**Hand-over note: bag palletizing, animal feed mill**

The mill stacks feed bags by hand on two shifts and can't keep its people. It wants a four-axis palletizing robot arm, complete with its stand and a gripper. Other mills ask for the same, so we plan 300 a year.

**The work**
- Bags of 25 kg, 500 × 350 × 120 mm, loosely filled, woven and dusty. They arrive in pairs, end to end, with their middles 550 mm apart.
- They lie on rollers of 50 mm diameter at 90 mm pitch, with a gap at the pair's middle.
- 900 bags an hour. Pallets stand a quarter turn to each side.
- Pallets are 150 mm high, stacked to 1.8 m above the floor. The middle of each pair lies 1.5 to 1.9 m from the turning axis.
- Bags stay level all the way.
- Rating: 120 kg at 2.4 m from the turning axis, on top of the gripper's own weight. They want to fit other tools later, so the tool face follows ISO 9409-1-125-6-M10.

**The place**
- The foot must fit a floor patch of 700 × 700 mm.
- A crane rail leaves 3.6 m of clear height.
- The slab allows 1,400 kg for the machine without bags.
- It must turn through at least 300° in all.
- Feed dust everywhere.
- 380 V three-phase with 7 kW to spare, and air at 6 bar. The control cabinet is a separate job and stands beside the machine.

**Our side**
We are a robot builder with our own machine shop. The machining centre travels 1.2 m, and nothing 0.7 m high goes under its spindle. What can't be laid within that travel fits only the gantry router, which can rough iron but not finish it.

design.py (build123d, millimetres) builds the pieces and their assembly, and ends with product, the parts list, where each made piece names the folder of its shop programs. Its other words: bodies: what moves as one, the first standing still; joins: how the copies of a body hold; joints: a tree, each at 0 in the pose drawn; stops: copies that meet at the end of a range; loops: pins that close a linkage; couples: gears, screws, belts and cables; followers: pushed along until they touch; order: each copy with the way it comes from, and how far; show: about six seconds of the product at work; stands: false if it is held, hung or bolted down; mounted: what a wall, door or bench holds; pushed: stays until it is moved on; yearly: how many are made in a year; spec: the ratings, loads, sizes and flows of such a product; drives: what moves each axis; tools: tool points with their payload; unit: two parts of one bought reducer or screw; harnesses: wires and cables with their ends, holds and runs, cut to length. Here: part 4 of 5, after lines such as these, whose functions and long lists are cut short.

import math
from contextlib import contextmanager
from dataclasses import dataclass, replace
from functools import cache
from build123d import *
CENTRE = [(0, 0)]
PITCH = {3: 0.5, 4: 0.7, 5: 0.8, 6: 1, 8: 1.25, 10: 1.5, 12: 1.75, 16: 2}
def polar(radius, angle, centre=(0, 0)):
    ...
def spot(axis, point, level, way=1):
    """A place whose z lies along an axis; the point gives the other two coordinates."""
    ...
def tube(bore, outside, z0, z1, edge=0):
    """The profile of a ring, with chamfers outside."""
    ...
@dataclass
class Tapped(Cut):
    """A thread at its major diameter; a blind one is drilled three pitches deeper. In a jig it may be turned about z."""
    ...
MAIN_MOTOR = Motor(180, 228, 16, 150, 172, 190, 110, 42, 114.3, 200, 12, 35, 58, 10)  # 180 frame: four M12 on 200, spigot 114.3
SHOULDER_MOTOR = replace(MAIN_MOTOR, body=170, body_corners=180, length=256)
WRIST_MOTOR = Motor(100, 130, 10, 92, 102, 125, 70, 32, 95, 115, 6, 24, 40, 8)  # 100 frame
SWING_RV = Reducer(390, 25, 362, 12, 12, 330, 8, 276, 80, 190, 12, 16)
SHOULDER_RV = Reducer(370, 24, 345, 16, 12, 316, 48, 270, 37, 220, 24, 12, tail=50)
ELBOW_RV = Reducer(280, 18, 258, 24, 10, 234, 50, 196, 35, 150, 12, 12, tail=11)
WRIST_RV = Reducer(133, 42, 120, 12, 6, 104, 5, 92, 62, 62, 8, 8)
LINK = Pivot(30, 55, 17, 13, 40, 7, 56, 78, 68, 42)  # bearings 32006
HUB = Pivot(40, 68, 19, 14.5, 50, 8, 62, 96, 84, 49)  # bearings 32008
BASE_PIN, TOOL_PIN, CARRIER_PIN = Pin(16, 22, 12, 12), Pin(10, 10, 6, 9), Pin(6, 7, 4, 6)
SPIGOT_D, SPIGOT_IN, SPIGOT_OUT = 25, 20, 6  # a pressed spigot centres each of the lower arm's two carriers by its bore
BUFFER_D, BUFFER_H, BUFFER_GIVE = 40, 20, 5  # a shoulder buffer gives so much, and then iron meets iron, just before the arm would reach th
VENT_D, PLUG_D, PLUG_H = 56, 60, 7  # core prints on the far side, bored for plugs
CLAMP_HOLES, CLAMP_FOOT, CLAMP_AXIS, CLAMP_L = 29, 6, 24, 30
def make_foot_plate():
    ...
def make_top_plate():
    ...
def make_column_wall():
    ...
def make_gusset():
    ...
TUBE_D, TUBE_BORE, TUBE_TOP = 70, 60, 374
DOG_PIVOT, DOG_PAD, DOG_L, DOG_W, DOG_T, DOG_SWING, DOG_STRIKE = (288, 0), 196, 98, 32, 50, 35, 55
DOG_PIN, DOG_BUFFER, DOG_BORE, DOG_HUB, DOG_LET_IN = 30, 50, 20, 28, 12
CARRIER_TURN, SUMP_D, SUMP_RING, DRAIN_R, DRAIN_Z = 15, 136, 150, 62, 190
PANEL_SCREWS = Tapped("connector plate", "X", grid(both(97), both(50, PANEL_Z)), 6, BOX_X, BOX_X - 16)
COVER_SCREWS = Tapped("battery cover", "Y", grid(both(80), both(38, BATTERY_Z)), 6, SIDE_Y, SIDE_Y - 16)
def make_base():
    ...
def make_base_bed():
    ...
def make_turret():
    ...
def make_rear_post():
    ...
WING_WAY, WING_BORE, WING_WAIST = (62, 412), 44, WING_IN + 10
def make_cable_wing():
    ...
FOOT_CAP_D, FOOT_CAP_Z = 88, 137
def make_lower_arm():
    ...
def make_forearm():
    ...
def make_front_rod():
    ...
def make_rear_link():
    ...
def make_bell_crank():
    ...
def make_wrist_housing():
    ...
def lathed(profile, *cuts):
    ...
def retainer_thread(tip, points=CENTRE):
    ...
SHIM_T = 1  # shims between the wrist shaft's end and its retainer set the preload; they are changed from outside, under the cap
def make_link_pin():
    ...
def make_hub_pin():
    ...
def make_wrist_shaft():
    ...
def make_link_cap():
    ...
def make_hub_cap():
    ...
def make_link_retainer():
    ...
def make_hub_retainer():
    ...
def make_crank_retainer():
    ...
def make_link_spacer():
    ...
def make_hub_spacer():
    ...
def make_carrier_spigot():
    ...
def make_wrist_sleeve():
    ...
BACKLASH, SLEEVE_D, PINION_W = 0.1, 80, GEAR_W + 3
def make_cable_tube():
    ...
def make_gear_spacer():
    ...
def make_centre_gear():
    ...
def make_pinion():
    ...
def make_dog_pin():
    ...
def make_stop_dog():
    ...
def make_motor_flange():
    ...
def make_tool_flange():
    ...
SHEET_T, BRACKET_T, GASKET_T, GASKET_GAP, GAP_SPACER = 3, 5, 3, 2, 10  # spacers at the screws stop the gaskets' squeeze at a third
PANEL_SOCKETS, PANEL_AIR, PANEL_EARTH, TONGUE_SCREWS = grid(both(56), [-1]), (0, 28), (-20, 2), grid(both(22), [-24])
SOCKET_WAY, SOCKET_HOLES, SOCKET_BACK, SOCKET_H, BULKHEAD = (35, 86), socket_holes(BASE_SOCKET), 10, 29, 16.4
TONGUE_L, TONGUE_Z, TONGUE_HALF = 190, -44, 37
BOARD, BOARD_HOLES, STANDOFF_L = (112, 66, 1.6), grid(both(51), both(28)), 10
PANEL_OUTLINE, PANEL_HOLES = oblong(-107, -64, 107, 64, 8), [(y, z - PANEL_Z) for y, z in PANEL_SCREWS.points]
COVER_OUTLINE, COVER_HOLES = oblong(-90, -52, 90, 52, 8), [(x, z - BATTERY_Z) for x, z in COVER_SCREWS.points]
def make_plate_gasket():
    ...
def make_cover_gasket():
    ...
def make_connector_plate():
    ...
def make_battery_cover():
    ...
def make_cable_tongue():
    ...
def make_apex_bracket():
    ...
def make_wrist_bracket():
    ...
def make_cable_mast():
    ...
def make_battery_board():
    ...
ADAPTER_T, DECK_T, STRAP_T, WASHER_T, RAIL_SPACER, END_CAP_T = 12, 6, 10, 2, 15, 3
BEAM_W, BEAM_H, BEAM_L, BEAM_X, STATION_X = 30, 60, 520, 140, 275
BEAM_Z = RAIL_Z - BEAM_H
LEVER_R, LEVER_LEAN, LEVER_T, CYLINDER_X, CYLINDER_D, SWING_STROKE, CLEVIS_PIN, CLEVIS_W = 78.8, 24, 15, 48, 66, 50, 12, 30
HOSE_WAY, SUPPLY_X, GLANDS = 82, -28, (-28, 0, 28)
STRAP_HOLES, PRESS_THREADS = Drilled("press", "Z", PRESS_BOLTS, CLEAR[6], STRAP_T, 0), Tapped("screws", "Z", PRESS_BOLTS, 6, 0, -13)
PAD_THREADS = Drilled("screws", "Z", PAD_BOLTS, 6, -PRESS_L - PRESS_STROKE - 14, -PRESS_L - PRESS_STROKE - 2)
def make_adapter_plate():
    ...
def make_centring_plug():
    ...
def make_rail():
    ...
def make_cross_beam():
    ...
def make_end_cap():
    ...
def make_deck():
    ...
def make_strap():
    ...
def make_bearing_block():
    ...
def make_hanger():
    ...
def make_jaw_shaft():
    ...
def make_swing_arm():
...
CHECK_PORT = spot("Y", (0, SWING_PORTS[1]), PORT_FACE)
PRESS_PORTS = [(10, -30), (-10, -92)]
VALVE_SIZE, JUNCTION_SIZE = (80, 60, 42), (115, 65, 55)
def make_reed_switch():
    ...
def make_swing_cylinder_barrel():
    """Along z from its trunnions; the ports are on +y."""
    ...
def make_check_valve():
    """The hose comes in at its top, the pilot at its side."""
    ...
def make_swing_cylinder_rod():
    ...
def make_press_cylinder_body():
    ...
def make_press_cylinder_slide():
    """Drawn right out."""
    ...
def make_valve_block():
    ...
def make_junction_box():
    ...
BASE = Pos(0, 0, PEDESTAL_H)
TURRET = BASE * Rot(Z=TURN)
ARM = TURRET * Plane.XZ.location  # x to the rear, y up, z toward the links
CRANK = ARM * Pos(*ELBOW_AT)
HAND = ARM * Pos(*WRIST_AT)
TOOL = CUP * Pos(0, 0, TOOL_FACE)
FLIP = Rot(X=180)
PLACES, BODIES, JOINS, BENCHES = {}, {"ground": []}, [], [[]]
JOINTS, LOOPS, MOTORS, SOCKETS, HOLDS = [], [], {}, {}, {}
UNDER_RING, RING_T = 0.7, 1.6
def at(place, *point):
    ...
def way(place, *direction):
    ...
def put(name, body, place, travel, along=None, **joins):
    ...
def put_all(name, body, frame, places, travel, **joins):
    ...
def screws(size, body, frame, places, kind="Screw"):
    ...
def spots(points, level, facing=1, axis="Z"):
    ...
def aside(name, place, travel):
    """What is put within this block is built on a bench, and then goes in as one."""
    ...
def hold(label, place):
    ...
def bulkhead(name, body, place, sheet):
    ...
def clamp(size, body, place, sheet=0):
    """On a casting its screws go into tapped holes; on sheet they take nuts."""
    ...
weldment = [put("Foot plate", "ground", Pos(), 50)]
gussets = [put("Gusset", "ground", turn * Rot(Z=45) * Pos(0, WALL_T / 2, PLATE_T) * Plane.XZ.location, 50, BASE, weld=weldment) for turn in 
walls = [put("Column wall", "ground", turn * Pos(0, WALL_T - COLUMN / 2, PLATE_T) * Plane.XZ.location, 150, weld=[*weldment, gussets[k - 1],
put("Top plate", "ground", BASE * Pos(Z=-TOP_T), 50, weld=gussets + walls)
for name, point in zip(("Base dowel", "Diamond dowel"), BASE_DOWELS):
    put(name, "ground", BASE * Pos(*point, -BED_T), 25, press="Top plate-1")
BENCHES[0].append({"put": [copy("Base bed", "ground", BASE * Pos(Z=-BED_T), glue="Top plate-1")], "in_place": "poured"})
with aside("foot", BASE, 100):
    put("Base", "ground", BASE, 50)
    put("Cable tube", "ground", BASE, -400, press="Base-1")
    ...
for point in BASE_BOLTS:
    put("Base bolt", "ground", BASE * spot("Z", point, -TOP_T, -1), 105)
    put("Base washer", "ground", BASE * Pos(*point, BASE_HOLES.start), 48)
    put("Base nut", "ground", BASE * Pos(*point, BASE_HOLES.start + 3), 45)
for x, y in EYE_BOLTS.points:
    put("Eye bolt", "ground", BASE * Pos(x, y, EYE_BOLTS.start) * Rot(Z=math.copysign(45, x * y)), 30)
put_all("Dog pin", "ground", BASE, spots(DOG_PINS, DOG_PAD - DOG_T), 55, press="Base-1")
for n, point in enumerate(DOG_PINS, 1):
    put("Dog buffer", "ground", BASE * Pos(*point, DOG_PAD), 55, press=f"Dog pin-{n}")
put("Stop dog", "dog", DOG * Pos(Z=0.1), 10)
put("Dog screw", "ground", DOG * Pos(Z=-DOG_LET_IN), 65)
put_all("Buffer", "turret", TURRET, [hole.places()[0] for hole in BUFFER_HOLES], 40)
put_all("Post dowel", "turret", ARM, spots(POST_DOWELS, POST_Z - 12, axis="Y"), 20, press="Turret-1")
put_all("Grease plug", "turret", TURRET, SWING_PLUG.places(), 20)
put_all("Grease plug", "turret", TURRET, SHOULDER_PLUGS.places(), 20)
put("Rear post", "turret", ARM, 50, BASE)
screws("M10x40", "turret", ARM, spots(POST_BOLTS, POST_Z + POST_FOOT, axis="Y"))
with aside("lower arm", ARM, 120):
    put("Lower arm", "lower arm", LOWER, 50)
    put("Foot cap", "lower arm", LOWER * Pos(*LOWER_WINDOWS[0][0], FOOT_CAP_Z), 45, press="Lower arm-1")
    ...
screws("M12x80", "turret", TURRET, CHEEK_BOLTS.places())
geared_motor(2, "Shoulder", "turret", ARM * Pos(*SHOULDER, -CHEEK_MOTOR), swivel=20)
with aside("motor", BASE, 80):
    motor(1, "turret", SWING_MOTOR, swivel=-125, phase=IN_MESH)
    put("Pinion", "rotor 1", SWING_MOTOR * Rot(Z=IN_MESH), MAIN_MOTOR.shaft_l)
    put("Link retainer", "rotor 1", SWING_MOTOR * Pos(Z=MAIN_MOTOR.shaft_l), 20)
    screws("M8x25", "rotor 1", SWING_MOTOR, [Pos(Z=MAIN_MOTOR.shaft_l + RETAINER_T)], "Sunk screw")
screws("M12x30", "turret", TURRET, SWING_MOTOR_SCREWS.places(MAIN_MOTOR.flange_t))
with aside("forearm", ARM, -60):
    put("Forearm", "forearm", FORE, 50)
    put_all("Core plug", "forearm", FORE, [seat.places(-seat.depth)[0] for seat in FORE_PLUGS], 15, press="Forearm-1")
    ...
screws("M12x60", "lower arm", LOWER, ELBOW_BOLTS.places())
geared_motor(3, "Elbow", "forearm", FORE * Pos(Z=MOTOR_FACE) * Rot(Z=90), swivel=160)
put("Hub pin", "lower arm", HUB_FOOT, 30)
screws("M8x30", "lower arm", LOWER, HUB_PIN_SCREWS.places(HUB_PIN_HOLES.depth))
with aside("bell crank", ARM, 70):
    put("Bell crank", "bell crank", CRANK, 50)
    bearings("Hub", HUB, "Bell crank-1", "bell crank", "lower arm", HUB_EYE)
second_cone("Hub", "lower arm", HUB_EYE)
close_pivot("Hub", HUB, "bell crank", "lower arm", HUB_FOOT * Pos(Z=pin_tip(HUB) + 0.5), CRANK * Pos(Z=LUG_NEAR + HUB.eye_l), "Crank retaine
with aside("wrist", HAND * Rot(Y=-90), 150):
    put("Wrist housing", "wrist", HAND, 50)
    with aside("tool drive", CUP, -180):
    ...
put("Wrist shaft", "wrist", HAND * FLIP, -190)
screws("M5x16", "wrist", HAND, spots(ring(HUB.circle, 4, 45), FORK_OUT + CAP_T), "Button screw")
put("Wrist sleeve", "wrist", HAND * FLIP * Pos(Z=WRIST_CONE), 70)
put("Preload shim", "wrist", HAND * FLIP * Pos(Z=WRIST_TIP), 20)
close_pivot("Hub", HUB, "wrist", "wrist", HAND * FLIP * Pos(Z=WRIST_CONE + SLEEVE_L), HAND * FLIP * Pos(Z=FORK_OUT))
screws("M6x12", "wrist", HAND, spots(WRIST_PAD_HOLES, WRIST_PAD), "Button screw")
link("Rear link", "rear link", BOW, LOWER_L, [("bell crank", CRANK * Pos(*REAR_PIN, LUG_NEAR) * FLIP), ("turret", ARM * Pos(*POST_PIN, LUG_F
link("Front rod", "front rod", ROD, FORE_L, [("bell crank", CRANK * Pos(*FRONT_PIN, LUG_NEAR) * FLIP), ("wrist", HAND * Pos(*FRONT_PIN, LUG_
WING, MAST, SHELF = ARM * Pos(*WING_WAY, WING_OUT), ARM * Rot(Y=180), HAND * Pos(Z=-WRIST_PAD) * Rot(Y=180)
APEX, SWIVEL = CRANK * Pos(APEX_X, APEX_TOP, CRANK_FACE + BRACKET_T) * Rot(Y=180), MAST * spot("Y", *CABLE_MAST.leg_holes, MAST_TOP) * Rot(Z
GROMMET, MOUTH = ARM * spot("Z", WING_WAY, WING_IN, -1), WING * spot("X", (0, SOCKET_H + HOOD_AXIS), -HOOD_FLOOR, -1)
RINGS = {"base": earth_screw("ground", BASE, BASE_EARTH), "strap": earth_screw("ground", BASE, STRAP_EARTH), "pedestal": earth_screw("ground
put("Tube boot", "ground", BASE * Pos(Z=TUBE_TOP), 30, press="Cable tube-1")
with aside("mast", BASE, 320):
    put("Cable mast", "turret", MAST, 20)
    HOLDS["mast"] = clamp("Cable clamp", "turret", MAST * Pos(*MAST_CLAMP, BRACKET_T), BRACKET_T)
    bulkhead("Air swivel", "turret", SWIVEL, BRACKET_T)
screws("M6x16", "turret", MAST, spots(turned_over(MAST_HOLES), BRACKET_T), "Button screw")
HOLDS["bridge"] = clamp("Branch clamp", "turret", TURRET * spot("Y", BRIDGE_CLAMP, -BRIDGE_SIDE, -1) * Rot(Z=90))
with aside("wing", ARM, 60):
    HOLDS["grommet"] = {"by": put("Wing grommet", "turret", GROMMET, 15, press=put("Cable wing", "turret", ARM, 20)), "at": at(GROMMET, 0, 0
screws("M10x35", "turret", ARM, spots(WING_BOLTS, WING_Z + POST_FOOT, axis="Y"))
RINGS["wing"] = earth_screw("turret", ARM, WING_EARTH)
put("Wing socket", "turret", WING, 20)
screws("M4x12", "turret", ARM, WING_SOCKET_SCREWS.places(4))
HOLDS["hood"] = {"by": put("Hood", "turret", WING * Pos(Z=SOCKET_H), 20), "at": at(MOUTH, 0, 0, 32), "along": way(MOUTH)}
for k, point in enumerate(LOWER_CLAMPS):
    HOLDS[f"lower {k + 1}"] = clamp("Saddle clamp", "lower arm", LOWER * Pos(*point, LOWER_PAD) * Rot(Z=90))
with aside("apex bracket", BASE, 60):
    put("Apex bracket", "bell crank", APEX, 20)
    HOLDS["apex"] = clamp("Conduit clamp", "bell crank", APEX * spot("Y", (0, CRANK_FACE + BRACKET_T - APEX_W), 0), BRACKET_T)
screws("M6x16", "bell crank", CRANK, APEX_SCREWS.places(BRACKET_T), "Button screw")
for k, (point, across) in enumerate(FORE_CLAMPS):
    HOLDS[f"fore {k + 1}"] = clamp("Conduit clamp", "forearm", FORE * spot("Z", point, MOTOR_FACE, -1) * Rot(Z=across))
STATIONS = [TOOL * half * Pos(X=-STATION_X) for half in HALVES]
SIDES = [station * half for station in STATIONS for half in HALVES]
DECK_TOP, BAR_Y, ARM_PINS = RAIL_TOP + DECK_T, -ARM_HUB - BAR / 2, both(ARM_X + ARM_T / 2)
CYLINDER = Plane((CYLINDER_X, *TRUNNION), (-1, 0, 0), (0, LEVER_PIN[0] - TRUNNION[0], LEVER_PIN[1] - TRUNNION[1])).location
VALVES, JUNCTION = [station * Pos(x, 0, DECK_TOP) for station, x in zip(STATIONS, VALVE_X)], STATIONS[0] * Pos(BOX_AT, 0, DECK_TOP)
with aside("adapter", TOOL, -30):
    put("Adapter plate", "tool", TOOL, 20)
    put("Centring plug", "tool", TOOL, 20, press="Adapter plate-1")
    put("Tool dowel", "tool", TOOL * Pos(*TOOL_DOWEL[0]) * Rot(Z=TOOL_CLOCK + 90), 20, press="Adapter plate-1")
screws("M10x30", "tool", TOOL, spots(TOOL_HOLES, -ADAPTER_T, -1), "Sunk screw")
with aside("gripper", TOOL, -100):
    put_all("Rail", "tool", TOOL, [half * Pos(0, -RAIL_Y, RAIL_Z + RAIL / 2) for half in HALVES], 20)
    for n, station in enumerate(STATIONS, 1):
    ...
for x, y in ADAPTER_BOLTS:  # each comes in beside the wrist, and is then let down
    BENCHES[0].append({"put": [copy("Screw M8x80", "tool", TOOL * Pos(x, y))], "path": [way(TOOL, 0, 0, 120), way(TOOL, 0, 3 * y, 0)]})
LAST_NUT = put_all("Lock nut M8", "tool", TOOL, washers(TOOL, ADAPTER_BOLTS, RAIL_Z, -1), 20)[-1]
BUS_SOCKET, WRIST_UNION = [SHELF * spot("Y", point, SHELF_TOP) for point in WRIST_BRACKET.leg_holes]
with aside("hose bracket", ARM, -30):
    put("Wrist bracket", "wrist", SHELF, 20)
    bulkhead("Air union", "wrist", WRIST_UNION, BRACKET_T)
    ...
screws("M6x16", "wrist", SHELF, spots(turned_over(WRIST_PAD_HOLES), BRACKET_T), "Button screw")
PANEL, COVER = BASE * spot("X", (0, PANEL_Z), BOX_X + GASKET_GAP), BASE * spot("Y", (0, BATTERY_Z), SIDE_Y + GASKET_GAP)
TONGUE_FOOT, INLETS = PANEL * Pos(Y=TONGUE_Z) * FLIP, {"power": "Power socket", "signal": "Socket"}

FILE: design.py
with aside("connector plate", PANEL, 220):
    put("Connector plate", "ground", PANEL, 20)
    put("Plate gasket", "ground", PANEL * Pos(Z=-GASKET_T), -20, glue="Connector plate-1")
    put_all("Gap spacer", "ground", PANEL, spots(PANEL_HOLES, 0, -1), 10)
    put("Earth stud", "ground", PANEL * spot("Z", PANEL_EARTH, SHEET_T), 25)
    put("Earth washer", "ground", PANEL * spot("Z", PANEL_EARTH, 0, -1), 20)
    EARTH_NUT = put("Nut M6", "ground", PANEL * spot("Z", PANEL_EARTH, -UNDER_RING, -1), 20)
    put("Lock nut M6", "ground", PANEL * spot("Z", PANEL_EARTH, -UNDER_RING - 5.2 - RING_T, -1), 20)
    AIR_INLET, AIR_NUT = bulkhead("Air union", "ground", PANEL * Pos(*PANEL_AIR, SHEET_T), SHEET_T)
    for name, point in zip(INLETS.values(), PANEL_SOCKETS):
        put(name, "ground", PANEL * Pos(*point, SHEET_T), 20)
        screws("M4x12", "ground", PANEL * Pos(*point), spots(SOCKET_HOLES, SHEET_T + 4))
        put_all("Nut M4", "ground", PANEL * Pos(*point), spots(SOCKET_HOLES, 0, -1), 15)
    put("Cable tongue", "ground", TONGUE_FOOT, 20)
    screws("M6x16", "ground", PANEL, spots(TONGUE_SCREWS, SHEET_T), "Button screw")
    put_all("Lock nut M6", "ground", PANEL, spots(TONGUE_SCREWS, -SHEET_T, -1), 15)
    BASE_CLAMP = TONGUE_FOOT * spot("Y", (0, TONGUE_L - 18), -SHEET_T, -1)
    tiers = clamp("Trunk clamp", "ground", BASE_CLAMP, SHEET_T)["by"]
    HOLDS.update({name: {**hold(tiers, BASE_CLAMP * Pos(Z=z)), "after": tiers} for name, z in (("base", 0), ("base hose", CLAMP_AXIS))})
screws("M6x16", "ground", BASE, PANEL_SCREWS.places(GASKET_GAP + SHEET_T), "Button screw")
with aside("battery cover", COVER, 50):
    put("Battery cover", "ground", COVER, 20)
    put("Cover gasket", "ground", COVER * Pos(Z=-GASKET_T), -20, glue="Battery cover-1")
    put_all("Gap spacer", "ground", COVER, spots(COVER_HOLES, 0, -1), 10)
    put_all("Standoff", "ground", COVER, spots(BOARD_HOLES, 0, -1), 10)
    screws("M3x6", "ground", COVER, spots(BOARD_HOLES, SHEET_T))
    put("Battery board", "ground", COVER * FLIP * Pos(Z=STANDOFF_L), 10)
    screws("M3x6", "ground", COVER, spots(BOARD_HOLES, -STANDOFF_L - BOARD[2], -1))
screws("M6x16", "ground", BASE, COVER_SCREWS.places(GASKET_GAP + SHEET_T), "Button screw")


# ---------------------------------------------------------------- wiring
# The cabinet (380 V, 7 kVA) is left out. It holds the four drives, the two-channel stop circuit, which takes away torque and drops the brakes,
# and a safety-rated monitor, which reads the motors' encoders and trips that circuit when an axis is too fast or too far.
# Rails: 400 V from each drive to its motor, over a cycle 12 A (40 peak) for axes 1 and 3, 18 A (55 peak) for axis 2 and 4 A (14 peak) for axis 4;
# 24 V to each brake, 1 A; 5 V to each encoder, 0.15 A, backed by 3.6 V from the battery board; 24 V, 0.5 A, and a CAN pair to the valve terminals; air at 6 bar.
# Three harnesses follow one another, and each is renewed by itself: the turret's from the base's sockets to motors 1 and 2 and the socket on the wing;
# the arm's from its plug there to motors 3 and 4 and the wrist's shelf, laid on from outside; and the gripper's cable and hose, which plug into the shelf.
# From the bend in the base up to the mast's clamp, 550 mm take the twist of axis 1: 327 degrees a metre each way. Cables to 5.3 across bear 340, so in the turret's harness
# each phase is a screened and jacketed cable of its own, and closed conduit takes them into the plugs. Power screens are clamped in the plugs' shells, all others have a pin.
# The hose is clamped only in the base, and rises beside that bundle to a swivel, and isn't twisted.
# Earth comes in on the leading contacts of the power socket's frame, and goes to plate, base, turret and each motor; a strap joins base and pedestal.
# Forearm and wrist are earthed by their motors' frames.
def end(on, by, place, **more):
    return {"on": on, "by": by, "at": at(place), "out": way(place), **more}


FLEX = "mm2 flex PTFE 600 V green-yellow"
POWER = {1: (2.5, 4.7, 12), 2: (4, 5.3, 18), 3: (2.5, 4.7, 12), 4: (0.75, 3.6, 4)}  # by axis: mm2, size of a screened single, amps
PHASES = [("U", 1, "brown"), ("V", 2, "black"), ("W", 6, "grey")]  # servo power insert 5 + PE: 1, 2, the leading earth, 4, 5, 6
BUS_PINS = [("SCREEN", 1, "grey", 0), ("+24V", 2, "red", 0.5), ("0V", 3, "black", 0.5), ("CAN_H", 4, "white", 0.05), ("CAN_L", 5, "blue", 0.05)]  # M12 to CiA 303-1
BUS_CABLE = "5x0.34 screened twisted-pair CAN robot cable", BUS_D, BUS_PINS  # two pairs and the drain
SENSOR_CABLE = "2x0.14 robot cable", 2.9, [("+24V", 1, "brown", 0.01), ("SHUT", 4, "black", 0.01)]  # M8 to IEC 60947-5-2
TWO_PAIRS = "4x0.25+1x0.14 screened twisted-pair", 5.3


def phase_pins(axis):
    return [(f"{phase}{axis}", pin, colour, POWER[axis][2]) for phase, pin, colour in PHASES]


def brake_pins(axis):
    return [(f"BRAKE{axis}+", 4, "red 0.5 mm2", 1), (f"BRAKE{axis}-", 5, "blue 0.5 mm2", 1)]


def encoder_pins(axis):
    return [("+5V", 1, "red", 0.15), ("0V", 2, "black", 0.15), (f"SD{axis}+", 3, "white", 0.02), (f"SD{axis}-", 4, "blue", 0.02), (f"SCREEN{axis}", 5, "grey", 0)]


def battery_pins(axis):
    return [(f"BAT{axis}", 7, "orange", 0.001), ("GND", 8, "brown", 0.001)]


# first pins in the wing's plug: the phases have the module of 8 to themselves
WING_PINS = {phase_pins: {3: 1, 4: 4}, brake_pins: {3: 9, 4: 11}, encoder_pins: {3: 13, 4: 20}, battery_pins: {3: 18, 4: 25}}
WING_BUS, WING_EARTHS = 27, {3: "PE", 4: "PE2"}


def in_turn(first, pins, last=None):
    """The cores take the start's pins in turn from the first; at the finish they take their own, or pins in turn again."""
    return [[net, str(first + k), str(last + k if last else pin), colour, amps] for k, (net, pin, colour, amps) in enumerate(pins)]


def twisted(kind, d, start, finish, cores):
    return {"kind": f"{kind} torsion robot cable PTFE 600 V", "d": d, "from": start, "to": finish, "cores": cores}


def turret_cables(axis):
    (size, d, _), (motor_end, encoder_end) = POWER[axis], ("wing", "wing") if axis > 2 else (f"motor {axis}", f"encoder {axis}")
    cores = lambda pins, first: in_turn(first, pins(axis), WING_PINS[pins].get(axis))
    return [*[twisted(f"1x{size} screened", d, "power", motor_end, [core]) for core in cores(phase_pins, 3 * axis - 2)],
            twisted("2x0.5 twisted-pair", 2.7, "power", motor_end, cores(brake_pins, 11 + 2 * axis)),
            twisted(*TWO_PAIRS, "signal", encoder_end, cores(encoder_pins, 5 * axis - 4)),
            twisted("2x0.14 screened twisted-pair", 4, "battery", encoder_end, cores(battery_pins, 2 * axis - 1))]


def arm_cables(axis, d):
    cores = lambda *groups: [core for pins in groups for core in in_turn(WING_PINS[pins][axis], pins(axis))]
    return [{"kind": f"4x{POWER[axis][0]}+2x0.5 screened servo robot cable 600 V", "d": d, "from": "plug", "to": f"motor {axis}",
             "cores": [["PE", WING_EARTHS[axis], "PE", "green-yellow", 0], *cores(phase_pins, brake_pins)]},
            {"kind": "6x0.25+1x0.14 screened twisted-pair robot cable", "d": 6.1, "from": "plug", "to": f"encoder {axis}", "cores": cores(encoder_pins, battery_pins)}]


def cable(kind, start, finish, first=None):
    name, d, pins = kind
    return {"kind": name, "d": d, "from": start, "to": finish, "cores": in_turn(first, pins) if first else [[net, str(pin), str(pin), colour, amps] for net, pin, colour, amps in pins]}


def hose(d, start, finish, colour="black"):
    bore = {8: 5.5, 6: 4, 4: 2.5}[d]
    return {"kind": f"{colour} PU hose {d}x{bore}", "d": d, "from": start, "to": finish}


def ring_end(name, on, heading):
    """The wire leaves its earth screw at an angle from the x of the ring's place."""
    washer, place = RINGS[name]
    return end(on, "ring M6", place * Rot(Z=heading) * Rot(Y=90), row=way(place), after=washer)


def holds(*names):
    return {name: HOLDS[name] for name in names}


def motor_ends(axis):
    plugs = {"motor": "M23 6" if axis < 4 else "M17 6", "encoder": "M17 8"}
    return {f"{kind} {axis}": end(socket, plugs[kind], mouth, keyed=f"{kind} insert, labelled by axis") for kind, (socket, mouth) in zip(plugs, SOCKETS[axis])}


def lead(name, start, finish, way_round, line):
    return {"name": name, "ends": {"a": start, "b": finish}, "holds": holds(*[stop for stop in way_round if isinstance(stop, str)]), "runs": [["a", *way_round, "b"]], "cables": [line]}


def valve_port(n, x, side, z=14):
    return VALVES[n] * spot("Y", (x, z), side * VALVE_SIZE[1] / 2, side)


def coil(radius, top):
    """Cable and hose lie in loose turns round the wrist's neck, which open and close with axis 4 like a clock spring. Both are wearing parts."""
    return [at(TOOL, *polar(radius, 45 - 45 * k), top - 1.5 * k) for k in range(12)]


def gland(k):
    return end("Junction box-1", "lead", JUNCTION * spot("Y", (GLANDS[k], CLAMP_AXIS), -JUNCTION_SIZE[1] / 2 - 18, -1))


WING_BACK = WING * Pos(Z=-4) * FLIP
HARNESSES = [
    {"name": "Turret", "after": LAST_NUT,
     "ends": {**{name: end("Connector plate-1", f"heavy-duty {poles}", PANEL * spot("Z", point, -SOCKET_BACK, -1), drawn=f"{socket}-1", after=f"{socket}-1", fitted_in_place=True, keyed="unlike inserts", amps=amps)
                 for (name, socket), point, poles, amps in zip(INLETS.items(), PANEL_SOCKETS, (22, 32), (40, 16))},
              "earth": end("Earth stud-1", "ring M6", PANEL * Pos(*PANEL_EARTH, -5.9) * Rot(X=-90), row=way(PANEL, 0, 0, -1), after=EARTH_NUT),
              "star": {"by": "splice", "at": at(BASE, 235, -12, 66), "along": way(BASE, -1, 0, 0)},
              "base earth": ring_end("base", "Base-1", -20), "bond": ring_end("wing", "Cable wing-1", 0),
              "battery": {"board": "Battery board-1", "ref": "J1"}, **motor_ends(1), **motor_ends(2),
              "wing": end("Cable wing-1", "heavy-duty 33", WING_BACK, drawn="Wing socket-1", fitted_in_place=True, amps=16),
              "swivel": end("Air swivel-1", "fitting", SWIVEL * spot("X", (0, UNION_H + 8), 22)), "wing air": end("Wing socket-1", "fitting", WING_BACK)},
     "holds": holds("base", "mast", "bridge", "grommet"),
     "runs": [["power", 180, "base"], ["signal", 180, "base"], ["earth", 215, "base"], ["star", 90, "base"], ["base earth", 215, "base"], {"via": ["battery", 330, at(BASE, 40, 110, 92), "base"], "cover": "braid"},
              {"via": ["base", 772, at(BASE, 20, 0, 100), at(BASE, 0, 0, 200), at(TURRET, 6, 6, 390), at(TURRET, 38, 26, 560), "mast",
                       640, at(TURRET, 115, 80, 800), at(TURRET, 200, 60, 640), at(TURRET, 250, -29, 500), "bridge", 325, at(ARM, 10, 480, 100), at(ARM, 0, 440, 140), "grommet"], "cover": "sleeve"},
              ["grommet", 34, "wing"], ["grommet", 34, "wing air"], ["swivel", 465, at(TURRET, 205, 40, 640), at(TURRET, 240, -40, 505), "bridge"], ["bridge", 185, at(TURRET, 125, -165, 490), "bond"],
              *[{"via": ["mast", length, at(TURRET, *point), name], "cover": f"conduit {bore}"} for name, bore, length, point in (
                  ("motor 1", 14, 385, (0, 110, 790)), ("encoder 1", 12, 335, (5, 110, 800)), ("motor 2", 14, 395, (0, 150, 820)), ("encoder 2", 12, 495, (0, 190, 835)))]],
     "wires": [["PE", "power.PE", "star.1", f"4 {FLEX}"], ["PE", "power.PE2", "earth.1", f"4 {FLEX}"], ["PE", "star.1", "base earth.1", f"4 {FLEX}"], ["PE", "star.1", "bond.1", f"4 {FLEX}"],
               ["PE", "star.1", "wing.PE", f"2.5 {FLEX}"], *[["PE", "star.1", f"motor {axis}.PE", f"{POWER[axis][0]} {FLEX}"] for axis in (1, 2)]],
     "cables": [*[line for axis in POWER for line in turret_cables(axis)], twisted(*TWO_PAIRS, "signal", "wing", in_turn(21, BUS_PINS, WING_BUS)), hose(HOSE_D, "swivel", "wing air")]},
    {"name": "Arm",
     "ends": {"plug": end("Wing socket-1", "heavy-duty 33", MOUTH, drawn="Hood-1", amps=16), "plug air": end("Hood-1", "fitting", MOUTH), **motor_ends(3), **motor_ends(4),
              "shelf": end("Wrist bracket-1", "M12 5", BUS_SOCKET * Pos(Z=BUS_SOCKET_H), drawn="Bus socket-1", fitted_in_place=True), "union": end("Air union-1", "fitting", WRIST_UNION * Pos(Z=UNION_H))},
     "holds": holds("hood", "lower 1", "lower 2", "apex", "fore 1", "fore 2", "fore 3", "wrist"),
     "runs": [["plug", 32, "hood"], ["plug air", 32, "hood"],
              {"via": ["hood", 600, at(ARM, -130, 450, 290), "lower 1", 637, "lower 2", 712, at(CRANK, -20, 100, 255), "apex", 1000, at(CRANK, -250, 150, -110), "fore 1",
                       428, "fore 2", 212, "fore 3", 397, at(HAND, 20, 10, -128), "wrist"], "cover": "white conduit 26"},
              ["fore 1", 280, "motor 3"], ["fore 1", 325, "encoder 3"], ["wrist", 395, at(HAND, -210, 5, -205), "motor 4"], ["wrist", 255, at(HAND, -200, 50, -190), "encoder 4"],
              ["wrist", 285, at(HAND, -215, 75, -190), "shelf"], ["wrist", 285, at(HAND, -225, 75, -195), "union"]],
     "cables": [*arm_cables(3, 11.5), *arm_cables(4, 8.5), cable(BUS_CABLE, "plug", "shelf", WING_BUS), hose(HOSE_D, "plug air", "union")]},
    {"name": "Earth strap", "ends": {"a": ring_end("strap", "Base-1", 90), "b": ring_end("pedestal", "Top plate-1", -90)}, "runs": [["a", 270, "b"]], "wires": [["PE", "a.1", "b.1", f"6 {FLEX}"]]},
    {**lead("Base air", end(AIR_INLET, "fitting", PANEL * spot("Z", PANEL_AIR, SHEET_T - UNION_STUD, -1), after=AIR_NUT), end("Air swivel-1", "fitting", SWIVEL * Pos(Z=-UNION_STUD) * FLIP),
            [158, "base hose", 765, at(BASE, 55, 0, 130), at(BASE, 20, 0, 200), at(TURRET, 20, -8, 390), at(TURRET, 66, 14, 540)], hose(HOSE_D, "a", "b")), "after": LAST_NUT},
    lead("Gripper cable", end("Bus socket-1", "M12 5", BUS_SOCKET * Pos(Z=-BUS_STUD) * FLIP), gland(0),
         [28, "cable", 1850, *coil(140, 60), at(TOOL, -150, -185, 45), at(TOOL, -260, -170, 20), "cable end", 29.5], cable(BUS_CABLE, "a", "b")),
    lead("Gripper air", end("Air union-1", "fitting", WRIST_UNION * Pos(Z=-UNION_STUD) * FLIP), end("Valve block-1", "fitting", valve_port(0, SUPPLY_X, 1)),
         [63, "hose", 2150, *coil(152, 72), at(TOOL, -180, -115, 55), at(TOOL, -280, 40, 55), at(TOOL, -245, 175, 25), "hose end", 77], hose(HOSE_D, "a", "b", "red")),
    lead("Air link", end("Valve block-1", "fitting", valve_port(0, 30, -1)), end("Valve block-2", "fitting", valve_port(1, 30, 1)), [500, at(TOOL, 0, -175, -10)], hose(HOSE_D, "a", "b", "red")),
    lead("Valve bus 1", gland(2), end("Valve block-1", "M12 5", valve_port(0, 26, -1, 33)), [170], cable(BUS_CABLE, "a", "b")),
    lead("Valve bus 2", gland(1), end("Valve block-2", "M12 5", valve_port(1, 26, 1, 33)), [550, at(TOOL, 0, -150, 10)], cable(BUS_CABLE, "a", "b"))]

for k, side in enumerate(SIDES):
    n, facing, further = k // 2, (-1, 1)[k % 2], (15, 75, 0, 40)[k]
    valves, barrel, check, place = f"Valve block-{n + 1}", f"Swing cylinder barrel-{k + 1}", f"Check valve-{k + 1}", side * CYLINDER
    HARNESSES += [
        lead(f"Jaw {k + 1} open", end(valves, "fitting", valve_port(n, -10, facing)), end(barrel, "fitting", place * spot("Y", (0, SWING_PORTS[0]), CYLINDER_D / 2 + 14)), [158 + further], hose(6, "a", "b")),
        lead(f"Jaw {k + 1} shut", end(valves, "fitting", valve_port(n, 10, facing)), end(check, "fitting", place * CHECK_PORT * Pos(Z=CHECK_H)), [253 + further], hose(6, "a", "b")),
        lead(f"Jaw {k + 1} pilot", end(barrel, "fitting", place * spot("Z", (0, PORT_FACE + PILOT_H), SWING_PORTS[0] - 14, -1)),
             end(check, "fitting", place * CHECK_PORT * spot("Y", (0, PILOT_H), -14, -1)), [69], hose(4, "a", "b")),
        lead(f"Jaw {k + 1} switch", end(valves, "M8 4", valve_port(n, -26, facing, 33)), end(f"Reed switch-{k + 1}", "lead", place * REED * Pos(Z=7)), [178 + further], cable(SENSOR_CABLE, "a", "b"))]
for n, station in enumerate(STATIONS):
    for word, (y, z) in zip(("down", "up"), PRESS_PORTS):
        HARNESSES.append(lead(f"Press {n + 1} {word}", end(f"Valve block-{n + 1}", "fitting", station * spot("Z", (HOSE_WAY, y), DECK_TOP, -1), after=f"Valve block-{n + 1}"),
                              end(f"Press cylinder body-{n + 1}", "fitting", station * Pos(HOSE_WAY, y, BEAM_Z - STRAP_T + z + 6)), [112 - z], hose(6, "a", "b")))


# ---------------------------------------------------------------- parts list
ORANGE, WHITE, BLACK, BLACKENED = "#e08a00 paint", "#e6e4de paint", "black paint", "blackened steel"
PIECES = {}


def made(material, finish, *names):
    PIECES.update({name: {"folder": name.lower().replace(" ", "_"), "material": material, "finish": finish} for name in names})


def bought(name, sold_as, grams, material="steel", finish="steel", threads=()):
    PIECES[name] = {"bought": sold_as, "grams": grams, "material": material, "finish": finish, **({"threads": list(threads)} if threads else {})}


def tapped(cut):
    return [{"male": False, "d": cut.size, "pitch": PITCH[cut.size], "from": at(place), "to": at(place, 0, 0, -cut.depth)} for place in cut.places()]


def stud(d, length, pitch=None):
    return [{"male": True, "d": d, "pitch": pitch or PITCH[d], "from": [0, 0, 0], "to": [0, 0, -length]}]


made("mild steel S235", WHITE, "Foot plate", "Top plate", "Column wall", "Gusset")
made("ductile iron", ORANGE, "Base", "Turret", "Rear post", "Cable wing", "Lower arm", "Forearm", "Bell crank", "Rear link", "Front rod", "Wrist housing")
made("alloy steel 42CrMo4", ORANGE, "Link pin", "Hub pin", "Wrist shaft", "Stop dog")
made("alloy steel 42CrMo4", BLACKENED, "Wrist sleeve", "Jaw shaft", "Dog pin")
made("steel C45", ORANGE, "Link cap", "Hub cap", "Motor flange")
made("steel C45", BLACKENED, "Link retainer", "Hub retainer", "Crank retainer", "Link spacer", "Hub spacer", "Carrier spigot", "Tool flange", "Centring plug", "Gear spacer")
made("case-hardening steel 16MnCr5", "steel", "Centre gear", "Pinion")
made("mild steel S235", BLACKENED, "Cable tube")
made("mild steel S235", "zinc steel", "Jaw lever")
made("steel DC01", "zinc steel", "Connector plate", "Cable tongue")
made("steel DC01", ORANGE, "Battery cover")
made("mild steel S235", BLACK, "Apex bracket", "Wrist bracket", "Cable mast")
made("foam", "black rubber", "Plate gasket", "Cover gasket")
made("aluminium 6061-T6", "aluminium", "Adapter plate", "Deck", "Strap", "Bearing block", "Hanger", "Swing arm", "Finger bar")
made("aluminium 6063-T6", "aluminium", "Rail", "Cross beam")
made("stainless steel 304", "stainless steel", "Press plate")
made("stainless steel 304", "#cdc8a4 paint", "Finger")
made("FR4", "green", "Battery board")

MAIN_SERVO = "AC servo motor 400 V 4.4 kW, 28 N m, 71 peak, 3000 rpm at most, with shaft seal, 24 V brake of 43 N m and safety-rated absolute encoder"
SHOULDER_SERVO = "AC servo motor 400 V 7 kW, 44 N m at 1500 rpm, 119 peak, 3600 rpm at most, with shaft seal, 24 V brake of 72 N m and safety-rated absolute encoder"
WRIST_SERVO = "AC servo motor 400 V 1.5 kW, 4.9 N m, 14.7 peak, 3000 rpm, with shaft seal, 24 V brake and safety-rated absolute encoder"
for size, sold_as, m, (stator, rotor, brake, encoder) in (
        ("Main", MAIN_SERVO, MAIN_MOTOR, (12500, 6300, 3800, 700)),
        ("Shoulder", SHOULDER_SERVO, SHOULDER_MOTOR, (20000, 10800, 4800, 700)),
        ("Wrist", WRIST_SERVO, WRIST_MOTOR, (3000, 1500, 1100, 250))):
    bought(f"{size} motor stator", sold_as, stator, finish=BLACK)
    bought(f"{size} motor rotor", sold_as, rotor, threads=tapped(retainer_thread(m.shaft_l - 0.5)))
    bought(f"{size} motor brake", sold_as, brake, finish=BLACK)
    bought(f"{size} motor encoder", sold_as, encoder, "aluminium", BLACK)
    if m is not WRIST_MOTOR:
        bought(f"{size} power socket", sold_as, 90, "zinc", "nickel")
        bought(f"{size} encoder socket", sold_as, 50, "zinc", "nickel")
bought("Straight socket", WRIST_SERVO, 20, "zinc", "nickel")
for name, sold_as, r, (case, carrier, bearing, gear) in (
        ("Swing", "hollow two-stage cycloidal reducer 35:1, 2548 N m at 15 rpm, 6370 peak, tilting moment 12740 N m, 25480 momentary", SWING_RV, (24000, 34500, 1300, 1100)),
        ("Shoulder", "two-stage cycloidal reducer 193:1, 7000 N m at 15 rpm, 17500 peak", SHOULDER_RV, (19000, 50000, 1100, 800)),
        ("Elbow", "two-stage cycloidal reducer 145:1, 2700 N m at 15 rpm, 6750 peak", ELBOW_RV, (9700, 18500, 450, 800)),
        ("Tool", "two-stage cycloidal reducer 59:1, 245 N m at 15 rpm, 612 peak", WRIST_RV, (2700, 2500, 60, 420))):
    through = r is SHOULDER_RV
    bought(f"{name} reducer case", sold_as, case, finish=ORANGE, threads=tapped(case_holes(r, True)) if through else ())
    bought(f"{name} reducer carrier", sold_as, carrier, threads=() if through else tapped(carrier_holes(r)))
    bought(f"{name} main bearing", sold_as, bearing)
    bought(f"{name} reducer seal", sold_as, round(r.carrier / 8), "rubber NBR", "black rubber")
    bought(f"{name} reducer O-ring", sold_as, round(r.pilot / 80), "rubber NBR", "black rubber")
    bought(*(("Swing input sleeve", sold_as, gear, "steel", "steel", tapped(SLEEVE_THREADS)) if r is SWING_RV else (f"{name} input gear", sold_as, gear)))
for size, number, pivot, grams in (("Link", 32006, LINK, 170), ("Hub", 32008, HUB, 270)):
    for part, share in (("cup", 0.35), ("cone", 0.65)):
        bought(f"{size} bearing {part}", f"taper roller bearing {number}, {pivot.bore} x {pivot.outside} x {pivot.width}", round(share * grams))
    bought(f"{size} seal", f"rotary shaft seal {pivot.shank} x {pivot.outside} x {pivot.seal}, type A, nbr", 12, "rubber NBR", "black rubber")
bought("Tube seal", "rotary shaft seal 70 x 90 x 10, type A, nbr", 30, "rubber NBR", "black rubber")
for name, grams in (("Sleeve bearing", 65), ("Sleeve bearing inner ring", 85)):
    bought(name, "ball bearing 6816, 80 x 100 x 10", grams)
bought("Eye bolt", "eye bolt DIN 580 M16", 273, finish="zinc steel", threads=stud(16, 27))
bought("Dog screw", "shoulder screw ISO 7379 20 x 40, M16", 200, finish=BLACKENED, threads=stud(16, 22))
bought("Base dowel", "locating pin DIN 6321 B, round, 16 g6 x 22, shank 12 n6", 44, finish=BLACKENED)
bought("Diamond dowel", "locating pin DIN 6321 C, diamond, 16 g6 x 22, shank 12 n6", 33, finish=BLACKENED)
bought("Tool dowel", "locating pin DIN 6321 C, diamond, 10 g6 x 10, shank 6 n6", 6, finish=BLACKENED)
bought("Carrier dowel", "locating pin DIN 6321 C, diamond, 6 g6 x 7, shank 4 n6", 1.5, finish=BLACKENED)
bought("Base bed", "steel-filled epoxy resin for chocking machines, poured", 620, "resin", "dark grey plastic")
bought("Preload shim", "precision shim rings 28 x 40, picked to about 1 in steps of 0.02", 5, "spring steel")
bought("Rail spacer", f"aluminium spacer 8.4 x 25 x {RAIL_SPACER}", 18, "aluminium", "aluminium")
bought("End cap", f"end cap for T-slot section {BEAM_W} x {BEAM_H}", 8, "PA6", "black plastic")
bought("Dog buffer", "polyurethane buffer sleeve 29 x 50 x 50, 95 Shore A", 75, "rubber", "black rubber")
bought("Stop pad", "polyurethane stop pad 80 x 18 x 20 on a steel back, 95 Shore A", 52, "rubber", "black rubber")
bought("Core plug", f"sealing cap {PLUG_D} x {PLUG_H}, nbr", 18, "rubber NBR", "black rubber")
bought("Foot cap", f"sealing cap {FOOT_CAP_D} x {PLUG_H}, nbr", 36, "rubber NBR", "black rubber")
bought("Tube boot", f"slit edge boot for a bore of {TUBE_BORE}", 30, "rubber NBR", "black rubber")
bought("Wing grommet", f"slit grommet for a bore of {WING_BORE}", 14, "rubber NBR", "black rubber")
bought("Clevis screw", "shoulder screw ISO 7379 12 x 30, M10", 50, finish=BLACKENED, threads=stud(10, 16))
bought("Slot washer", "large washer ISO 7093 M8, 8.4 x 24 x 2", 6, finish="zinc steel")
bought("Gap spacer", "steel spacer 6.4 x 10 x 2", 0.7, finish="zinc steel")
bought("Buffer", f"polyurethane buffer {BUFFER_D} x {BUFFER_H}, 95 Shore A, M8 stud", 85, "rubber", "black rubber", stud(8, 20))
bought("Grease plug", "screw plug M10 with seal", 9, finish="zinc steel", threads=stud(10, 10))
bought("Earth washer", "toothed lock washer DIN 6798 A 6.4", 0.3, "spring steel", "zinc steel")
bought("Standoff", "hexagon standoff M3 x 10", 2, "brass", "brass", tapped(Tapped("screws", "Z", CENTRE, 3, STANDOFF_L, 0)))
bought("Air union", "bulkhead push-in union M16 x 1.5, 8 mm tube", 45, "brass", "nickel", stud(16, UNION_STUD, 1.5))
bought("Check valve", "pilot-operated check valve G1/4 with exhaust throttle, push-in for 6 mm tube and 4 mm pilot", 40, "brass", "nickel", stud(PORT_D, 9, PORT_PITCH))
bought("Power socket", "heavy-duty bulkhead connector size 16B, frame with two leading earth contacts, three modules 4 x 40 A 830 V and one 8 x 16 A", 380, "aluminium", BLACK)
bought("Socket", "heavy-duty bulkhead connector size 16B, crimp insert 32 x 16 A", 290, "aluminium", BLACK)
WING_CONNECTOR = "heavy-duty connector pair size 10B with locking levers and side entry for conduit, frame with two leading earth contacts, modules 8 x 16 A 500 V, 25 x 4 A and air"
bought("Wing socket", WING_CONNECTOR, 210, "aluminium", BLACK)
bought("Hood", WING_CONNECTOR, 260, "aluminium", BLACK)
bought("Bus socket", "M12 bulkhead socket, 5 crimp contacts, A-coded, screened, M16 x 1.5", 25, "brass", "nickel", stud(16, BUS_STUD, 1.5))
bought("Air swivel", "rotary bulkhead push-in elbow on a ball bearing, M16 x 1.5, 8 mm tube", 70, "brass", "nickel", stud(16, UNION_STUD, 1.5))
for name in ("Conduit clamp", "Saddle clamp", "Trunk clamp", "Cable clamp", "Branch clamp", "Hose clamp", "Air clamp", "Lead clamp"):
    bought(name, f"two-part {name.lower()} with soft liner, for robot cables", 50, "PA6", "black plastic")
bought("Bush", "flanged composite bush 20 x 23 x 21.5", 18, "bronze", "bronze")
bought("Cross pin", "spring pin ISO 8752 6 x 45", 6, "spring steel", BLACKENED)
bought("Finger pin", "spring pin ISO 8752 5 x 24", 2, "spring steel", BLACKENED)
SWING_CYLINDER, PRESS_CYLINDER = "air cylinder 50 x 50 with magnetic piston, trunnions, long rod, clevis and an exhaust throttle in its front port, 1178 N at 6 bar", "guided air cylinder 32 x 60, 483 N at 6 bar"
bought("Swing cylinder barrel", SWING_CYLINDER, 980, "aluminium", "aluminium", [{"male": False, "d": PORT_D, "pitch": PORT_PITCH, "from": at(CHECK_PORT), "to": at(CHECK_PORT, 0, 0, -11)}])
bought("Swing cylinder rod", SWING_CYLINDER, 1070, finish="chrome")
bought("Reed switch", "clip-on cylinder reed switch 24 V 0.1 A with lead", 5, "PA6", "black plastic")
bought("Press cylinder body", PRESS_CYLINDER, 1300, "aluminium", "aluminium", tapped(PRESS_THREADS))
bought("Press cylinder slide", PRESS_CYLINDER, 900, finish="chrome", threads=tapped(PAD_THREADS))
bought("Valve block", "CAN valve terminal with three bistable 5/2 solenoid valves, 24 V 1 W, pressure switch and two sensor inputs", 480, "aluminium", "dark grey paint")
bought("Junction box", "junction box 115 x 65 x 55, IP65, with terminals, 120 ohm bus terminator and three glands", 230, "ABS", "#b9b8b0 plastic")
STANDARD = {"Base bolt": "ISO4017 M20x100", "Base washer": "ISO7089 M20", "Base nut": "ISO4032 M20", "Union nut": "ISO4035 M16x1.5", "Earth stud": "ISO4762 M6x20",
            "O-ring": "ORING 114x2", "Small O-ring": "ORING 95x2", "Sump O-ring": "ORING 150x2", "Port screw": "ISO4026 M8x8", "Drain plug": "ISO4026 M10x10",
            "Post dowel": "ISO2338 8x24"}
for kind, standard in (("Screw ", "ISO4762 "), ("Button screw ", "ISO7380 "), ("Sunk screw ", "ISO10642 "), ("Nut ", "ISO4032 "), ("Lock nut ", "ISO7040 ")):
    STANDARD.update({name: name.replace(kind, standard) for name in PLACES if name.startswith(kind)})
PAINTED_OVER = ("Button screw M5x16", "Button screw M6x12", "Screw M8x30", "Screw M12x60")
PIECES.update({name: {"bought": standard, "finish": ORANGE if name in PAINTED_OVER else "black rubber" if "O-ring" in name else BLACKENED} for name, standard in STANDARD.items()})


def placed(name, piece):
    return [place * piece for place in PLACES[name]]


if __name__ == "__main__":
    assembly = Compound(children=[
        *placed("Foot plate", make_foot_plate()),  # Foot plate
        *placed("Gusset", make_gusset()),  # Gusset
        *placed("Column wall", make_column_wall()),  # Column wall
        *placed("Top plate", make_top_plate()),  # Top plate
        *placed("Base dowel", locating_pin(BASE_PIN)),  # Base dowel
        *placed("Diamond dowel", locating_pin(BASE_PIN, diamond=True)),  # Diamond dowel
        *placed("Base bed", make_base_bed()),  # Base bed
        *placed("Base", make_base()),  # Base
        *placed("Cable tube", make_cable_tube()),  # Cable tube
        *placed("Sump O-ring", o_ring(SUMP_RING)),  # Sump O-ring
        *placed("Drain plug", port_screw(10)),  # Drain plug
        *placed("Tube boot", make_tube_boot()),  # Tube boot
        *placed("Turret", make_turret()),  # Turret
        *placed("Tube seal", lip_seal(TUBE_D, 90, 10)),  # Tube seal
        *placed("Sleeve bearing", make_sleeve_bearing()),  # Sleeve bearing
        *placed("Sleeve bearing inner ring", make_sleeve_bearing_inner_ring()),  # Sleeve bearing inner ring
        *placed("Swing reducer case", reducer_case(SWING_RV)),  # Swing reducer case
        *placed("Swing reducer carrier", reducer_carrier(SWING_RV, SLEEVE_D + 0.1, GREASE_WAYS, hollow=True)),  # Swing reducer carrier
        *placed("Swing reducer seal", reducer_seal(SWING_RV)),  # Swing reducer seal
        *placed("Swing main bearing", reducer_bearing(SWING_RV)),  # Swing main bearing
        *placed("Swing reducer O-ring", reducer_o_ring(SWING_RV)),  # Swing reducer O-ring
        *placed("Swing input sleeve", make_swing_input_sleeve()),  # Swing input sleeve
        *placed("Centre gear", make_centre_gear()),  # Centre gear
        *placed("Gear spacer", make_gear_spacer()),  # Gear spacer
        *placed("Base bolt", hexagon(30, 12.5, stud=(20, 100))),  # Base bolt
        *placed("Base washer", lathed(tube(21, 37, 0, 3))),  # Base washer
        *placed("Base nut", hexagon(30, 18, 20)),  # Base nut
        *placed("Eye bolt", make_eye_bolt()),  # Eye bolt
        *placed("Dog pin", make_dog_pin()),  # Dog pin
        *placed("Dog buffer", lathed(tube(DOG_PIN - 1, DOG_BUFFER, 0, DOG_T, 1))),  # Dog buffer
        *placed("Stop dog", make_stop_dog()),  # Stop dog
        *placed("Dog screw", shoulder_screw(DOG_BORE, DOG_HUB + DOG_LET_IN)),  # Dog screw
        *placed("Buffer", make_buffer()),  # Buffer
        *placed("Grease plug", make_grease_plug()),  # Grease plug
        *placed("Rear post", make_rear_post()),  # Rear post
        *placed("Post dowel", dowel(8, 24)),  # Post dowel
        *placed("Lower arm", make_lower_arm()),  # Lower arm
        *placed("Foot cap", cup_plug(FOOT_CAP_D)),  # Foot cap
        *placed("Carrier spigot", make_carrier_spigot()),  # Carrier spigot
        *placed("Core plug", cup_plug(PLUG_D)),  # Core plug
        *placed("Shoulder reducer case", reducer_case(SHOULDER_RV, tapped=True)),  # Shoulder reducer case
        *placed("Shoulder reducer carrier", reducer_carrier(SHOULDER_RV, 50, through=True, pilot=SPIGOT_OUT + 1)),  # Shoulder reducer carrier
        *placed("Shoulder reducer seal", reducer_seal(SHOULDER_RV)),  # Shoulder reducer seal
        *placed("Shoulder main bearing", reducer_bearing(SHOULDER_RV)),  # Shoulder main bearing
        *placed("Shoulder reducer O-ring", reducer_o_ring(SHOULDER_RV)),  # Shoulder reducer O-ring
        *placed("Shoulder power socket", motor_socket(*ANGLED_POWER)),  # Shoulder power socket
        *placed("Shoulder encoder socket", motor_socket(*ANGLED_SIGNAL)),  # Shoulder encoder socket
        *placed("Shoulder motor stator", motor_stator(SHOULDER_MOTOR)),  # Shoulder motor stator
        *placed("Shoulder motor rotor", motor_rotor(SHOULDER_MOTOR)),  # Shoulder motor rotor
        *placed("Shoulder motor brake", motor_brake(SHOULDER_MOTOR)),  # Shoulder motor brake
        *placed("Shoulder motor encoder", motor_encoder(SHOULDER_MOTOR)),  # Shoulder motor encoder
        *placed("O-ring", o_ring(114)),  # O-ring
        *placed("Shoulder input gear", input_gear(MAIN_MOTOR, MAIN_GEAR_L)),  # Shoulder input gear
        *placed("Main power socket", motor_socket(*ANGLED_POWER)),  # Main power socket
        *placed("Main encoder socket", motor_socket(*ANGLED_SIGNAL)),  # Main encoder socket
        *placed("Main motor stator", motor_stator(MAIN_MOTOR)),  # Main motor stator
        *placed("Main motor rotor", motor_rotor(MAIN_MOTOR)),  # Main motor rotor
        *placed("Main motor brake", motor_brake(MAIN_MOTOR)),  # Main motor brake
        *placed("Main motor encoder", motor_encoder(MAIN_MOTOR)),  # Main motor encoder
        *placed("Pinion", make_pinion()),  # Pinion
        *placed("Link retainer", make_link_retainer()),  # Link retainer
        *placed("Forearm", make_forearm()),  # Forearm
        *placed("Stop pad", make_stop_pad()),  # Stop pad
        *placed("Elbow reducer case", reducer_case(ELBOW_RV)),  # Elbow reducer case
        *placed("Elbow reducer carrier", reducer_carrier(ELBOW_RV, 50, pilot=SPIGOT_OUT + 1)),  # Elbow reducer carrier
        *placed("Elbow reducer seal", reducer_seal(ELBOW_RV)),  # Elbow reducer seal
        *placed("Elbow main bearing", reducer_bearing(ELBOW_RV)),  # Elbow main bearing
        *placed("Elbow reducer O-ring", reducer_o_ring(ELBOW_RV)),  # Elbow reducer O-ring
        *placed("Hub bearing cup", bearing_cup(HUB)),  # Hub bearing cup
        *placed("Hub bearing cone", bearing_cone(HUB)),  # Hub bearing cone
        *placed("Hub seal", lip_seal(HUB.shank, HUB.outside, HUB.seal)),  # Hub seal
        *placed("Preload shim", lathed(tube(28, HUB.bore, 0, SHIM_T))),  # Preload shim
        *placed("Elbow input gear", input_gear(MAIN_MOTOR, MAIN_GEAR_L)),  # Elbow input gear
        *placed("Hub pin", make_hub_pin()),  # Hub pin
        *placed("Bell crank", make_bell_crank()),  # Bell crank
        *placed("Hub spacer", make_hub_spacer()),  # Hub spacer
        *placed("Hub retainer", make_hub_retainer()),  # Hub retainer
        *placed("Crank retainer", make_crank_retainer()),  # Crank retainer
        *placed("Hub cap", make_hub_cap()),  # Hub cap
        *placed("Wrist housing", make_wrist_housing()),  # Wrist housing
        *placed("Motor flange", make_motor_flange()),  # Motor flange
        *placed("Port screw", port_screw(8)),  # Port screw
        *placed("Tool reducer case", reducer_case(WRIST_RV)),  # Tool reducer case
        *placed("Tool reducer carrier", reducer_carrier(WRIST_RV, 39, DOWEL_HOLE)),  # Tool reducer carrier
        *placed("Tool reducer seal", reducer_seal(WRIST_RV)),  # Tool reducer seal
        *placed("Tool main bearing", reducer_bearing(WRIST_RV)),  # Tool main bearing
        *placed("Tool reducer O-ring", reducer_o_ring(WRIST_RV)),  # Tool reducer O-ring
        *placed("Straight socket", motor_socket(*STRAIGHT_SOCKET)),  # Straight socket
        *placed("Wrist motor stator", motor_stator(WRIST_MOTOR)),  # Wrist motor stator
        *placed("Wrist motor rotor", motor_rotor(WRIST_MOTOR)),  # Wrist motor rotor
        *placed("Wrist motor brake", motor_brake(WRIST_MOTOR)),  # Wrist motor brake
        *placed("Wrist motor encoder", motor_encoder(WRIST_MOTOR)),  # Wrist motor encoder
        *placed("Small O-ring", o_ring(95)),  # Small O-ring
        *placed("Tool input gear", input_gear(WRIST_MOTOR, WRIST_GEAR_L)),  # Tool input gear
        *placed("Tool flange", make_tool_flange()),  # Tool flange
        *placed("Carrier dowel", locating_pin(CARRIER_PIN, diamond=True)),  # Carrier dowel
        *placed("Wrist shaft", make_wrist_shaft()),  # Wrist shaft
        *placed("Wrist sleeve", make_wrist_sleeve()),  # Wrist sleeve
        *placed("Rear link", make_rear_link()),  # Rear link
        *placed("Link bearing cup", bearing_cup(LINK)),  # Link bearing cup
        *placed("Link bearing cone", bearing_cone(LINK)),  # Link bearing cone
        *placed("Link seal", lip_seal(LINK.shank, LINK.outside, LINK.seal)),  # Link seal
        *placed("Link spacer", make_link_spacer()),  # Link spacer
        *placed("Link pin", make_link_pin()),  # Link pin
        *placed("Link cap", make_link_cap()),  # Link cap
        *placed("Front rod", make_front_rod()),  # Front rod
        *placed("Connector plate", make_connector_plate()),  # Connector plate
        *placed("Plate gasket", make_plate_gasket()),  # Plate gasket
        *placed("Gap spacer", lathed(tube(6.4, GAP_SPACER, 0, GASKET_GAP))),  # Gap spacer
        *placed("Cable tongue", make_cable_tongue()),  # Cable tongue
        *placed("Lock nut M6", lock_nut(6, 10, 5.2)),  # Lock nut M6
        *placed("Earth stud", cap_screw(6, 20)),  # Earth stud
        *placed("Earth washer", lathed(tube(6.4, 11, 0, UNDER_RING))),  # Earth washer
        *placed("Nut M6", hexagon(10, 5.2, 6)),  # Nut M6
        *placed("Socket", make_socket()),  # Socket
        *placed("Power socket", make_socket()),  # Power socket
        *placed("Nut M4", hexagon(7, 3.2, 4)),  # Nut M4
        *placed("Air union", make_air_union()),  # Air union
        *placed("Union nut", hexagon(24, 8, 16)),  # Union nut
        *placed("Trunk clamp", cable_clamp(TRUNK_D, rider=HOSE_D)),  # Trunk clamp
        *placed("Cable clamp", cable_clamp(TRUNK_D)),  # Cable clamp
        *placed("Branch clamp", cable_clamp(BRANCH_D)),  # Branch clamp
        *placed("Cable wing", make_cable_wing()),  # Cable wing
        *placed("Wing grommet", make_wing_grommet()),  # Wing grommet
        *placed("Wing socket", make_wing_socket()),  # Wing socket
        *placed("Hood", make_hood()),  # Hood
        *placed("Cable mast", make_cable_mast()),  # Cable mast
        *placed("Air swivel", make_air_swivel()),  # Air swivel
        *placed("Bus socket", make_bus_socket()),  # Bus socket
        *placed("Battery cover", make_battery_cover()),  # Battery cover
        *placed("Cover gasket", make_cover_gasket()),  # Cover gasket
        *placed("Standoff", hexagon(5.5, STANDOFF_L, 3)),  # Standoff
        *placed("Battery board", make_battery_board()),  # Battery board
        *placed("Conduit clamp", cable_clamp(CONDUIT_D)),  # Conduit clamp
        *placed("Apex bracket", make_apex_bracket()),  # Apex bracket
        *placed("Wrist bracket", make_wrist_bracket()),  # Wrist bracket
        *placed("Saddle clamp", cable_clamp(CONDUIT_D, saddle=100)),  # Saddle clamp
        *placed("Hose clamp", make_hose_clamp()),  # Hose clamp
        *placed("Air clamp", cable_clamp(HOSE_D)),  # Air clamp
        *placed("Lead clamp", cable_clamp(BUS_D)),  # Lead clamp
        *placed("Adapter plate", make_adapter_plate()),  # Adapter plate
        *placed("Centring plug", make_centring_plug()),  # Centring plug
        *placed("Tool dowel", locating_pin(TOOL_PIN, diamond=True)),  # Tool dowel
        *placed("Rail", make_rail()),  # Rail
        *placed("Cross beam", make_cross_beam()),  # Cross beam
        *placed("End cap", make_end_cap()),  # End cap
        *placed("Rail spacer", lathed(tube(8.4, 25, 0, RAIL_SPACER))),  # Rail spacer
        *placed("Strap", make_strap()),  # Strap

        *placed("Press cylinder body", make_press_cylinder_body()),  # Press cylinder body
        *placed("Press cylinder slide", make_press_cylinder_slide()),  # Press cylinder slide
        *placed("Press plate", make_press_plate()),  # Press plate
        *placed("Slot washer", lathed(tube(8.4, 24, 0, WASHER_T))),  # Slot washer
        *placed("Lock nut M8", lock_nut(8, 13, 6.8)),  # Lock nut M8
        *placed("Deck", make_deck()),  # Deck
        *placed("Swing cylinder barrel", make_swing_cylinder_barrel()),  # Swing cylinder barrel
        *placed("Swing cylinder rod", make_swing_cylinder_rod()),  # Swing cylinder rod
        *placed("Reed switch", make_reed_switch()),  # Reed switch
        *placed("Check valve", make_check_valve()),  # Check valve
        *placed("Hanger", make_hanger()),  # Hanger
        *placed("Bush", make_bush()),  # Bush
        *placed("Jaw lever", make_jaw_lever()),  # Jaw lever
        *placed("Clevis screw", shoulder_screw(CLEVIS_PIN, CLEVIS_W)),  # Clevis screw
        *placed("Lock nut M10", lock_nut(10, 16, 8.4)),  # Lock nut M10
        *placed("Bearing block", make_bearing_block()),  # Bearing block
        *placed("Jaw shaft", make_jaw_shaft()),  # Jaw shaft
        *placed("Swing arm", make_swing_arm()),  # Swing arm
        *placed("Cross pin", dowel(6, 45, 3.6)),  # Cross pin
        *placed("Finger bar", make_finger_bar()),  # Finger bar
        *placed("Finger", make_finger()),  # Finger
        *placed("Finger pin", dowel(5, 24, 3)),  # Finger pin
        *placed("Valve block", make_valve_block()),  # Valve block
        *placed("Junction box", make_junction_box()),  # Junction box
        *placed("Button screw M5x16", button_screw(5, 16)),  # Button screw M5x16
        *placed("Button screw M6x12", button_screw(6, 12)),  # Button screw M6x12
        *placed("Button screw M6x16", button_screw(6, 16)),  # Button screw M6x16
        *placed("Button screw M6x20", button_screw(6, 20)),  # Button screw M6x20
        *placed("Screw M3x6", cap_screw(3, 6)),  # Screw M3x6
        *placed("Screw M4x10", cap_screw(4, 10)),  # Screw M4x10
        *placed("Screw M4x12", cap_screw(4, 12)),  # Screw M4x12
        *placed("Screw M6x12", cap_screw(6, 12)),  # Screw M6x12
        *placed("Screw M6x20", cap_screw(6, 20)),  # Screw M6x20
        *placed("Screw M6x55", cap_screw(6, 55)),  # Screw M6x55
        *placed("Screw M8x25", cap_screw(8, 25)),  # Screw M8x25
        *placed("Screw M8x30", cap_screw(8, 30)),  # Screw M8x30
        *placed("Screw M8x40", cap_screw(8, 40)),  # Screw M8x40
        *placed("Screw M8x55", cap_screw(8, 55)),  # Screw M8x55
        *placed("Screw M8x60", cap_screw(8, 60)),  # Screw M8x60
        *placed("Screw M8x80", cap_screw(8, 80)),  # Screw M8x80
        *placed("Screw M8x90", cap_screw(8, 90)),  # Screw M8x90
        *placed("Screw M8x120", cap_screw(8, 120)),  # Screw M8x120
        *placed("Screw M10x35", cap_screw(10, 35)),  # Screw M10x35
        *placed("Screw M10x40", cap_screw(10, 40)),  # Screw M10x40
        *placed("Screw M12x30", cap_screw(12, 30)),  # Screw M12x30
        *placed("Screw M12x45", cap_screw(12, 45)),  # Screw M12x45
        *placed("Screw M12x60", cap_screw(12, 60)),  # Screw M12x60
        *placed("Screw M12x80", cap_screw(12, 80)),  # Screw M12x80
        *placed("Screw M12x100", cap_screw(12, 100)),  # Screw M12x100
        *placed("Screw M16x80", cap_screw(16, 80)),  # Screw M16x80
        *placed("Sunk screw M8x25", sunk_screw(8, 25)),  # Sunk screw M8x25
        *placed("Sunk screw M10x30", sunk_screw(10, 30)),  # Sunk screw M10x30
    ])

GRIPS, PRESSES = [f"grip {n}" for n in (1, 2, 3, 4)], ["press 1", "press 2"]
